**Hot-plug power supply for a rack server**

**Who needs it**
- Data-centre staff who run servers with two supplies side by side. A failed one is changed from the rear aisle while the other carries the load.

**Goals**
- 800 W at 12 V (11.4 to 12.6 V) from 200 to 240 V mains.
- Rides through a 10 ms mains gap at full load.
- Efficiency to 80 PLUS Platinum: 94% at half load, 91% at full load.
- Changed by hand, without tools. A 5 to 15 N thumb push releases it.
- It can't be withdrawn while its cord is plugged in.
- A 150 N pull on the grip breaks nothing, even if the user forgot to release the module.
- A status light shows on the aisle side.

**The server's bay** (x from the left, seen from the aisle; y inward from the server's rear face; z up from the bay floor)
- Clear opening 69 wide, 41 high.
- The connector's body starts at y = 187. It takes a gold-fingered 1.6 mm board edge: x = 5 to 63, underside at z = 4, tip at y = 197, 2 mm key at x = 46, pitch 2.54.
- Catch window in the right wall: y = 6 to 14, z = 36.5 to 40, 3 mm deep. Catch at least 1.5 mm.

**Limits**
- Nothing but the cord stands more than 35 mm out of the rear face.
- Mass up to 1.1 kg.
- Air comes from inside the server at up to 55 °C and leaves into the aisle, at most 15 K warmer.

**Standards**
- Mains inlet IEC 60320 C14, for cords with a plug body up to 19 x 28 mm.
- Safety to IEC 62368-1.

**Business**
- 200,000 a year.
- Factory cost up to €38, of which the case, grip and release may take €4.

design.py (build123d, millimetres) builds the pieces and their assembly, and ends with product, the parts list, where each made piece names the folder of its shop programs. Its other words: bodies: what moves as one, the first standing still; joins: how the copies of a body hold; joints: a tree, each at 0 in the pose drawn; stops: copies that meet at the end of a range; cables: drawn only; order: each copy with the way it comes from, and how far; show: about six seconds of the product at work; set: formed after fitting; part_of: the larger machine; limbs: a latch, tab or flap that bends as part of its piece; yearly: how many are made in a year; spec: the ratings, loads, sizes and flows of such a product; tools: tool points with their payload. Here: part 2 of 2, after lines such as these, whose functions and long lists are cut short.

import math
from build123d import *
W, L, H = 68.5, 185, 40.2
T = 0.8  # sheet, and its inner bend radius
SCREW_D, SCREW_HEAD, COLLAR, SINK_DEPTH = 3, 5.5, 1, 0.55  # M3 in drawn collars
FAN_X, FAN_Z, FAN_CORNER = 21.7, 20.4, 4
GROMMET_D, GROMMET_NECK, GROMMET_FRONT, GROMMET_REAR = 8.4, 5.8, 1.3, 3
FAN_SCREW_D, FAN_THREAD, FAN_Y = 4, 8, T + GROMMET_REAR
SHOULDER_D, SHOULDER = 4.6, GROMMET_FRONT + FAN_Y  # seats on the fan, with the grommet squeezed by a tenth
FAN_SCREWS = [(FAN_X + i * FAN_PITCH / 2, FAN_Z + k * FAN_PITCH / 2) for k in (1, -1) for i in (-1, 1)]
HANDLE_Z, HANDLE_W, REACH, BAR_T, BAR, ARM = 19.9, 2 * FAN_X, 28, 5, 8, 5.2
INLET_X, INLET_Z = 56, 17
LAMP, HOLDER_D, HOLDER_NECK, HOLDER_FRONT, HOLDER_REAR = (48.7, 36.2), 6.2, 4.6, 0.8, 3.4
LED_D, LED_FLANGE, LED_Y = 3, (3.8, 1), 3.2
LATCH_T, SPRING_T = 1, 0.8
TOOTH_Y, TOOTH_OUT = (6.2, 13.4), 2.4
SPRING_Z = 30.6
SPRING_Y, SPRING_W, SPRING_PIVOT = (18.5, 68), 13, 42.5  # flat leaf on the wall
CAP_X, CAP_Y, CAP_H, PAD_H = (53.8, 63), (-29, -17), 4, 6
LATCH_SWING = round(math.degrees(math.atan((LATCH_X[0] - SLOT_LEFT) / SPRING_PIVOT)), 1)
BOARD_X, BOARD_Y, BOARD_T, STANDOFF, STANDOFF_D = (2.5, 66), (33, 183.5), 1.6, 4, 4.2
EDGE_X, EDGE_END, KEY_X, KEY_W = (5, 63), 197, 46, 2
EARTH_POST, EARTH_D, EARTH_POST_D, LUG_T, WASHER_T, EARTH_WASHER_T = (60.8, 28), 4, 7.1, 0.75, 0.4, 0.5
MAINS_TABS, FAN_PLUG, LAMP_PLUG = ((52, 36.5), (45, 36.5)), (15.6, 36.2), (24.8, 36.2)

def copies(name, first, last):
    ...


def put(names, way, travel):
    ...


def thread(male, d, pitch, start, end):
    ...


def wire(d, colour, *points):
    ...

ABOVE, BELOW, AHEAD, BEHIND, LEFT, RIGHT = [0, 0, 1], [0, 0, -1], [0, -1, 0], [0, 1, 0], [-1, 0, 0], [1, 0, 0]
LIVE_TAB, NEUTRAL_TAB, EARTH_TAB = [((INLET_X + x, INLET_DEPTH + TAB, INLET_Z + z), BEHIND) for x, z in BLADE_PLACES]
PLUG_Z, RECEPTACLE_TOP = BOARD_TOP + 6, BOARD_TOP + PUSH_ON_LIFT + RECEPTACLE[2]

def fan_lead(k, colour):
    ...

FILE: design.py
def lamp_lead(k, colour):
    x, y = LAMP[0] + 1.25 * k, LAMP_PLUG[1] + 0.6 * k
    return wire(1, colour, ((x, LED_Y + 4, LAMP[1]), BEHIND), ((x, y - 8, LAMP[1]), BEHIND), ((x - 8, y, LAMP[1]), LEFT),
                ((LAMP_PLUG[0] + k, y, LAMP[1] - 10), BELOW), ((LAMP_PLUG[0] + k, LAMP_PLUG[1], PLUG_Z), BELOW))


STEEL = {"material": "galvanised steel DX51D", "finish": "zinc steel"}
FAN_UNIT = "axial fan 40 x 40 x 28, 12 V 12 W, 25 CFM 550 Pa, ribbed frame, four leads"
INLET_UNIT = "IEC appliance inlet C14, 10 A 250 V, snap-in, 0.8 mm panel"
TRANSFORMER_UNIT = "resonant transformer, 35 mm core, triple-insulated primary, 16:1:1, leakage 15 uH, magnetising 75 uH, 800 W, loss 7 W"

product = {
    "name": "800 W hot-plug server power supply",
    "yearly": 200000,
    "part_of": "rack server",
    "pieces": {
        "Base": {"folder": "base", **STEEL},
        "Cover": {"folder": "cover", **STEEL},
        "Rear grille": {"folder": "grille", **STEEL},
        "Handle bracket": {"folder": "bracket", **STEEL},
        "Latch": {"folder": "latch", "material": "stainless steel 304", "finish": "stainless steel"},
        "Latch spring": {"folder": "latch_spring", "material": "stainless spring steel 301", "finish": "stainless steel"},
        "Latch cap": {"folder": "cap", "material": "PC-ABS V0", "finish": "#8a2440 plastic"},
        "Handle": {"folder": "handle", "material": "PA6-GF30 V0", "finish": "#2c2c30 plastic"},
        "Lamp holder": {"folder": "lamp_holder", "material": "rubber EPDM", "finish": "black rubber"},
        "Top label": {"folder": "top_label", "material": "PET", "finish": "#e39a4c plastic"},
        "Fan label": {"folder": "fan_label", "material": "PET", "finish": "#dd9232 plastic"},
        "Floor liner": {"folder": "floor_liner", "material": "PC V0", "finish": "black plastic"},
        "Top liner": {"folder": "top_liner", "material": "PC V0", "finish": "black plastic"},
        "Thermal pad": {"folder": "thermal_pad", "material": "silicone", "finish": "grey rubber"},  # filled gap pad of 3 W/mK, squeezed by a quarter
        "Heat sink": {"folder": "heat_sink", "material": "aluminium 6063-T6", "finish": "aluminium"},
        "Bus bar": {"folder": "bus_bar", "material": "copper", "finish": "tin"},
        "Main board": {"folder": "main_board", "material": "FR4", "finish": "green plastic"},
        "Control card": {"folder": "control_card", "material": "FR4", "finish": "green plastic"},
        "Fan frame": {"bought": FAN_UNIT, "material": "PBT-GF30 V0", "finish": "black plastic", "grams": 31},
        "Fan rotor": {"bought": FAN_UNIT, "material": "PBT-GF30 V0", "finish": "black plastic", "grams": 18},
        "Grommet": {"bought": "rubber fan grommet for a 5.8 mm hole, 0.8 mm panel", "material": "rubber", "finish": "black rubber", "grams": 0.15},
        "Inlet": {"bought": INLET_UNIT, "material": "PA6 V0", "finish": "#3a6fc4 plastic", "grams": 7},
        "Mains blade": {"bought": INLET_UNIT, "material": "brass", "finish": "nickel", "grams": 1.1},
        "Earth blade": {"bought": INLET_UNIT, "material": "brass", "finish": "nickel", "grams": 1.3},
        "Lamp": {"bought": "LED 3", "finish": "#3f9a48 plastic"},
        "Fan screw": {"bought": "thread-forming fan screw 4 x 8 on a shoulder, small pan head, cross recess", "material": "zinc steel", "finish": "nickel", "grams": 1.8, "threads": thread(True, FAN_SCREW_D, -1.4, -SHOULDER, -SHOULDER - FAN_THREAD)},
        "Board screw": {"bought": "ISO7045 M3x5"},
        "Earth screw": {"bought": "ISO7045 M4x5"},
        "Sink screw": {"bought": "ISO7045 M3x8"},
        "Case screw": {"bought": "countersunk screw M3 x 4, undercut head, cross recess", "material": "zinc steel", "grams": 0.3, "threads": thread(True, SCREW_D, 0.5, -0.7, -4)},
        "Handle screw": {"bought": "countersunk thread-forming screw 3 x 6, blunt tip, undercut head, cross recess", "material": "zinc steel", "finish": "nickel", "grams": 0.4, "threads": thread(True, SCREW_D, -1, -0.7, -6)},
        "Latch rivet": {"bought": "countersunk tubular rivet 3 x 3.5, grip 1.8", "material": "zinc steel", "grams": 0.08, "set": True},
        "Case rivet": {"bought": "countersunk tubular rivet 3 x 3.2, grip 1.6", "material": "zinc steel", "grams": 0.08, "set": True},
        "Standoff": {"bought": "self-clinching standoff M3 x 4 for thin sheet, 0.63 mm up", "material": "zinc steel", "grams": 0.3, "threads": thread(False, SCREW_D, 0.5, STANDOFF, 0)},
        "Earth standoff": {"bought": "self-clinching standoff M4 x 4 for thin sheet, 0.63 mm up", "material": "zinc steel", "grams": 0.9, "threads": thread(False, EARTH_D, 0.7, STANDOFF, 0)},
        "Earth lug": {"bought": "crimp ring terminal M4, bare, 0.5-1.5 mm2", "material": "copper, tinned", "finish": "tin", "grams": 0.6},
        "Earth washer": {"bought": "toothed washer DIN 6798 M4", "material": "zinc steel", "grams": 0.14},
        "Mains tab": {"bought": "solder tab 2.8 x 0.8, DIN 46244", "material": "brass", "finish": "tin", "grams": 0.2},
        "Receptacle": {"bought": "push-on receptacle 2.8 x 0.8, fully insulated, 0.5-1 mm2", "material": "brass in nylon", "finish": "white plastic", "grams": 0.5},
        "Pin header": {"bought": "right-angle pin header 2 x 14, 2.0 pitch", "material": "brass in nylon", "finish": "black plastic", "grams": 1},
        "Toothed washer": {"bought": "toothed washer DIN 6798 M3", "material": "zinc steel", "grams": 0.06},
        "Wave washer": {"bought": "DIN137 M3"},
        "Sink pin": {"bought": "knurled solder pin 1.6 with collar", "material": "brass", "finish": "tin", "grams": 0.3},
        "Bridge rectifier": {"bought": "bridge rectifier GBU8K, 800 V 8 A, loss 6 W", "material": "epoxy", "finish": "black plastic", "grams": 4},
        "Boost diode": {"bought": "silicon carbide diode C3D06060F, 600 V 6 A, TO-220F, loss 3 W", "material": "epoxy", "finish": "black plastic", "grams": 2},
        "MOSFET": {"bought": "MOSFET 600 V 125 mOhm, TO-220F, loss 3 W", "material": "epoxy", "finish": "black plastic", "grams": 2},
        "Filter choke": {"bought": "common-mode choke 2 x 5 mH 6 A, loss 1.5 W", "material": "ferrite and copper", "finish": "copper", "grams": 25},
        "Boost choke": {"bought": "ring choke 617 uH 6 A, loss 4 W", "material": "iron powder and copper", "finish": "copper", "grams": 60},
        "Bulk capacitor": {"bought": "electrolytic capacitor 390 uF 450 V 105 C, 25 x 45", "material": "aluminium, sleeved", "finish": "#20284a plastic", "grams": 36},
        "Transformer core": {"bought": TRANSFORMER_UNIT, "material": "ferrite", "finish": "dark grey plastic", "grams": 60},
        "Transformer coil": {"bought": TRANSFORMER_UNIT, "material": "copper, taped", "finish": "yellow plastic", "grams": 55},
        "Standby transformer": {"bought": "flyback transformer EF20, taped core, reinforced insulation, 12 V 20 W, auxiliary 18 V, loss 0.5 W", "material": "ferrite and copper", "finish": "yellow plastic", "grams": 14},
    },
    "bodies": {"case": ["Base-1"], "rotor": ["Fan rotor-1"]},
    "joints": [{"name": "fan", "type": "hinge", "on": "case", "moves": "rotor", "at": [FAN_X, FAN_Y, FAN_Z], "axis": BEHIND}],
    # the leaf bends all along between its rivets, not about one line
    "limbs": [{"name": "latch", "of": "Latch spring-1", "box": [[W - 3, SPRING_Y[0] - 1, SPRING_Z - SPRING_W], [W, SPRING_PIVOT, H]],
               "at": [W - T - SPRING_T / 2, SPRING_PIVOT, SPRING_Z], "axis": BELOW, "range": [0, LATCH_SWING],
               "with": ["Latch-1", "Latch cap-1", *copies("Latch rivet", 1, 2)]}],
    "stops": [{"joint": "latch", "at": LATCH_SWING, "between": ["Latch-1", "Base-1"]}],
    "joins": [
        *[[name, "Base-1", "press"] for name in (*copies("Standoff", 1, 6), "Earth standoff-1")],  # clinched: the sheet flows into a groove under a flush hexagon head
        *[[name, "Latch-1", "stake"] for name in copies("Latch rivet", 1, 2)],
        *[[name, "Rear grille-1", "stake"] for name in copies("Case rivet", 1, 2)],
        *[[name, "Handle bracket-1", "stake"] for name in copies("Case rivet", 3, 4)],
        *[[name, "Latch spring-1", "stake"] for name in copies("Case rivet", 5, 6)],
        ["Latch cap-1", "Latch-1", "snap"], ["Inlet-1", "Base-1", "snap"], ["Lamp-1", "Lamp holder-1", "press"], ["Lamp holder-1", "Base-1", "press"],
        ["Top label-1", "Cover-1", "glue"], ["Top liner-1", "Cover-1", "glue"],
        *[[name, "Base-1", "glue"] for name in ("Fan label-1", *copies("Thermal pad", 1, 2), "Floor liner-1")],  # self-adhesive; the pads are only tacky
        *[[name, "Heat sink-1", "press"] for name in copies("Sink pin", 1, 3)],
        *[[f"Receptacle-{k}", f"Mains tab-{k}", "press"] for k in (1, 2)],
        *[[name, "Main board-1", "solder"] for name in (*copies("Sink pin", 1, 3), *copies("MOSFET", 1, 3), *copies("Bus bar", 1, 4), *copies("Mains tab", 1, 2), "Bridge rectifier-1", "Boost diode-1",
                                                       "Filter choke-1", "Boost choke-1", "Bulk capacitor-1", "Transformer coil-1", "Standby transformer-1", "Pin header-1")],
        ["Pin header-1", "Control card-1", "solder"],
        ["Bulk capacitor-1", "Main board-1", "glue"], ["Boost choke-1", "Main board-1", "glue"],
    ],

    "cables": [  # the three mains wires are soldered to the inlet under shrink sleeves on the bench, and go in with it
        wire(2.2, "brown", LIVE_TAB, ((MAINS_TABS[0][0] + 1, 31, 27), BEHIND), ((*MAINS_TABS[0], RECEPTACLE_TOP), BELOW)),
        wire(2.2, "blue", NEUTRAL_TAB, ((50, 32, 17), [-0.3, 0, 1]), ((47.5, 33.5, 27), [-1, 1, 0]), ((*MAINS_TABS[1], RECEPTACLE_TOP), BELOW)),
        wire(2.2, "green", EARTH_TAB, ((53, EARTH_POST[1], INLET_Z), LEFT), ((46, EARTH_POST[1], 11), BELOW), ((EARTH_POST[0] - 10.3, EARTH_POST[1], STANDOFF + 1.65), RIGHT)),
        *[fan_lead(k, colour) for k, colour in enumerate(("black", "red", "blue", "yellow"))],  # these plug in right behind the fan, clear of the mains side
        lamp_lead(-1, "black"), lamp_lead(1, "red"),
    ],
    "order": [
        put(["Base-1"], ABOVE, 50),
        put([*copies("Standoff", 1, 6), "Earth standoff-1"], BELOW, 10),
        {"put": ["Handle bracket-1"], "path": [[0, 8, 0], [0, 0, 45]]},
        put(copies("Case rivet", 3, 4), BELOW, 10),
        put(["Floor liner-1", *copies("Thermal pad", 1, 2)], ABOVE, 45),
        put(["Handle-1"], AHEAD, 15),
        put(["Handle screw-1"], LEFT, 10),
        put(["Handle screw-2"], RIGHT, 10),
        put([*copies("Grommet", 1, 4), "Lamp holder-1"], AHEAD, 10),
        put(["Lamp-1"], BEHIND, 10),
        {"put": ["Fan frame-1", "Fan rotor-1"], "path": [[0, 0.2, 0], [0, 0, 45]]},
        put(copies("Fan screw", 1, 4), AHEAD, 15),
        put(["Inlet-1", *copies("Mains blade", 1, 2), "Earth blade-1"], AHEAD, 30),
        put(["Earth lug-1"], ABOVE, 45),
        put(["Earth washer-1"], ABOVE, 45),
        put(["Earth screw-1"], ABOVE, 45),
        {"group": "sink", "steps": [put(["Heat sink-1"], ABOVE, 30), put(copies("Sink pin", 1, 3), BELOW, 10), put(["Bridge rectifier-1", *copies("MOSFET", 1, 3), "Boost diode-1"], RIGHT, 10),
                                    put(copies("Wave washer", 1, 5), RIGHT, 10), put(copies("Sink screw", 1, 5), RIGHT, 15)]},
        {"group": "card", "steps": [put(["Control card-1"], ABOVE, 30), put(["Pin header-1"], RIGHT, 10)]},
        {"group": "board", "steps": [put(["Main board-1"], ABOVE, 30), put(["@sink"], ABOVE, 40), put(["@card"], ABOVE, 40),
                                     put(["Filter choke-1", "Boost choke-1", "Bulk capacitor-1", "Standby transformer-1", *copies("Bus bar", 1, 4), *copies("Mains tab", 1, 2)], ABOVE, 40),
                                     put(["Transformer core-1", "Transformer coil-1"], ABOVE, 40)]},
        put(["@board"], ABOVE, 45),
        put(copies("Toothed washer", 1, 6), ABOVE, 45),
        put(copies("Board screw", 1, 6), ABOVE, 45),
        put(copies("Receptacle", 1, 2), ABOVE, 20),
        {"group": "latch", "steps": [put(["Latch-1"], ABOVE, 10), put(["Latch spring-1"], RIGHT, 10), put(copies("Latch rivet", 1, 2), RIGHT, 10)]},
        {"group": "lid", "steps": [put(["Cover-1"], ABOVE, 50), {"put": ["@latch"], "path": [[-6, 0, 0], [0, 0, -45]]}, put(["Rear grille-1"], BELOW, 45),
                                   put([*copies("Case rivet", 1, 2), *copies("Case rivet", 5, 6)], RIGHT, 10), put(["Top liner-1"], BELOW, 45)]},
        {"put": ["@lid"], "path": [[0.6, 0, 0], [0, 0, 45]]},
        put(["Case screw-1"], RIGHT, 10),
        put(copies("Case screw", 2, 5), LEFT, 10),
        put(["Latch cap-1"], AHEAD, 15),
        put(["Top label-1"], ABOVE, 5),
        {"put": ["Fan label-1"], "path": [[0, -8, 0], [0, 0, 30]]},
    ],
    "show": [{"light": True, "seconds": 0.5}, {"move": {"fan": 1800}, "seconds": 3, "steady": True}, {"light": False, "seconds": 0.3},
             {"move": {"latch": LATCH_SWING}, "seconds": 1.2}, {"move": {"latch": 0}, "seconds": 1}],
    "spec": {
        "size": [W + TOOTH_OUT, EDGE_END - CAP_Y[0], FAN_SCREWS[0][1] + GROMMET_D / 2], "volts": 230, "watts": 800,
        "grams": 910,
        "live": {"Heat sink-1": 340},
        "mates": [["Inlet-1", "C14"], ["Base-1", "fan 40 seat"]],
        "swap": {"pull": AHEAD, "grip": "Handle-1", "release": "latch", "tools": False},
        "air": {"in": BEHIND, "watts": 50, "rise": 15, "inlet": 55},
        "loads": [{"on": "Handle-1", "newtons": 150, "way": AHEAD, "at": [FAN_X, BAR - REACH, HANDLE_Z]}],
    },
}
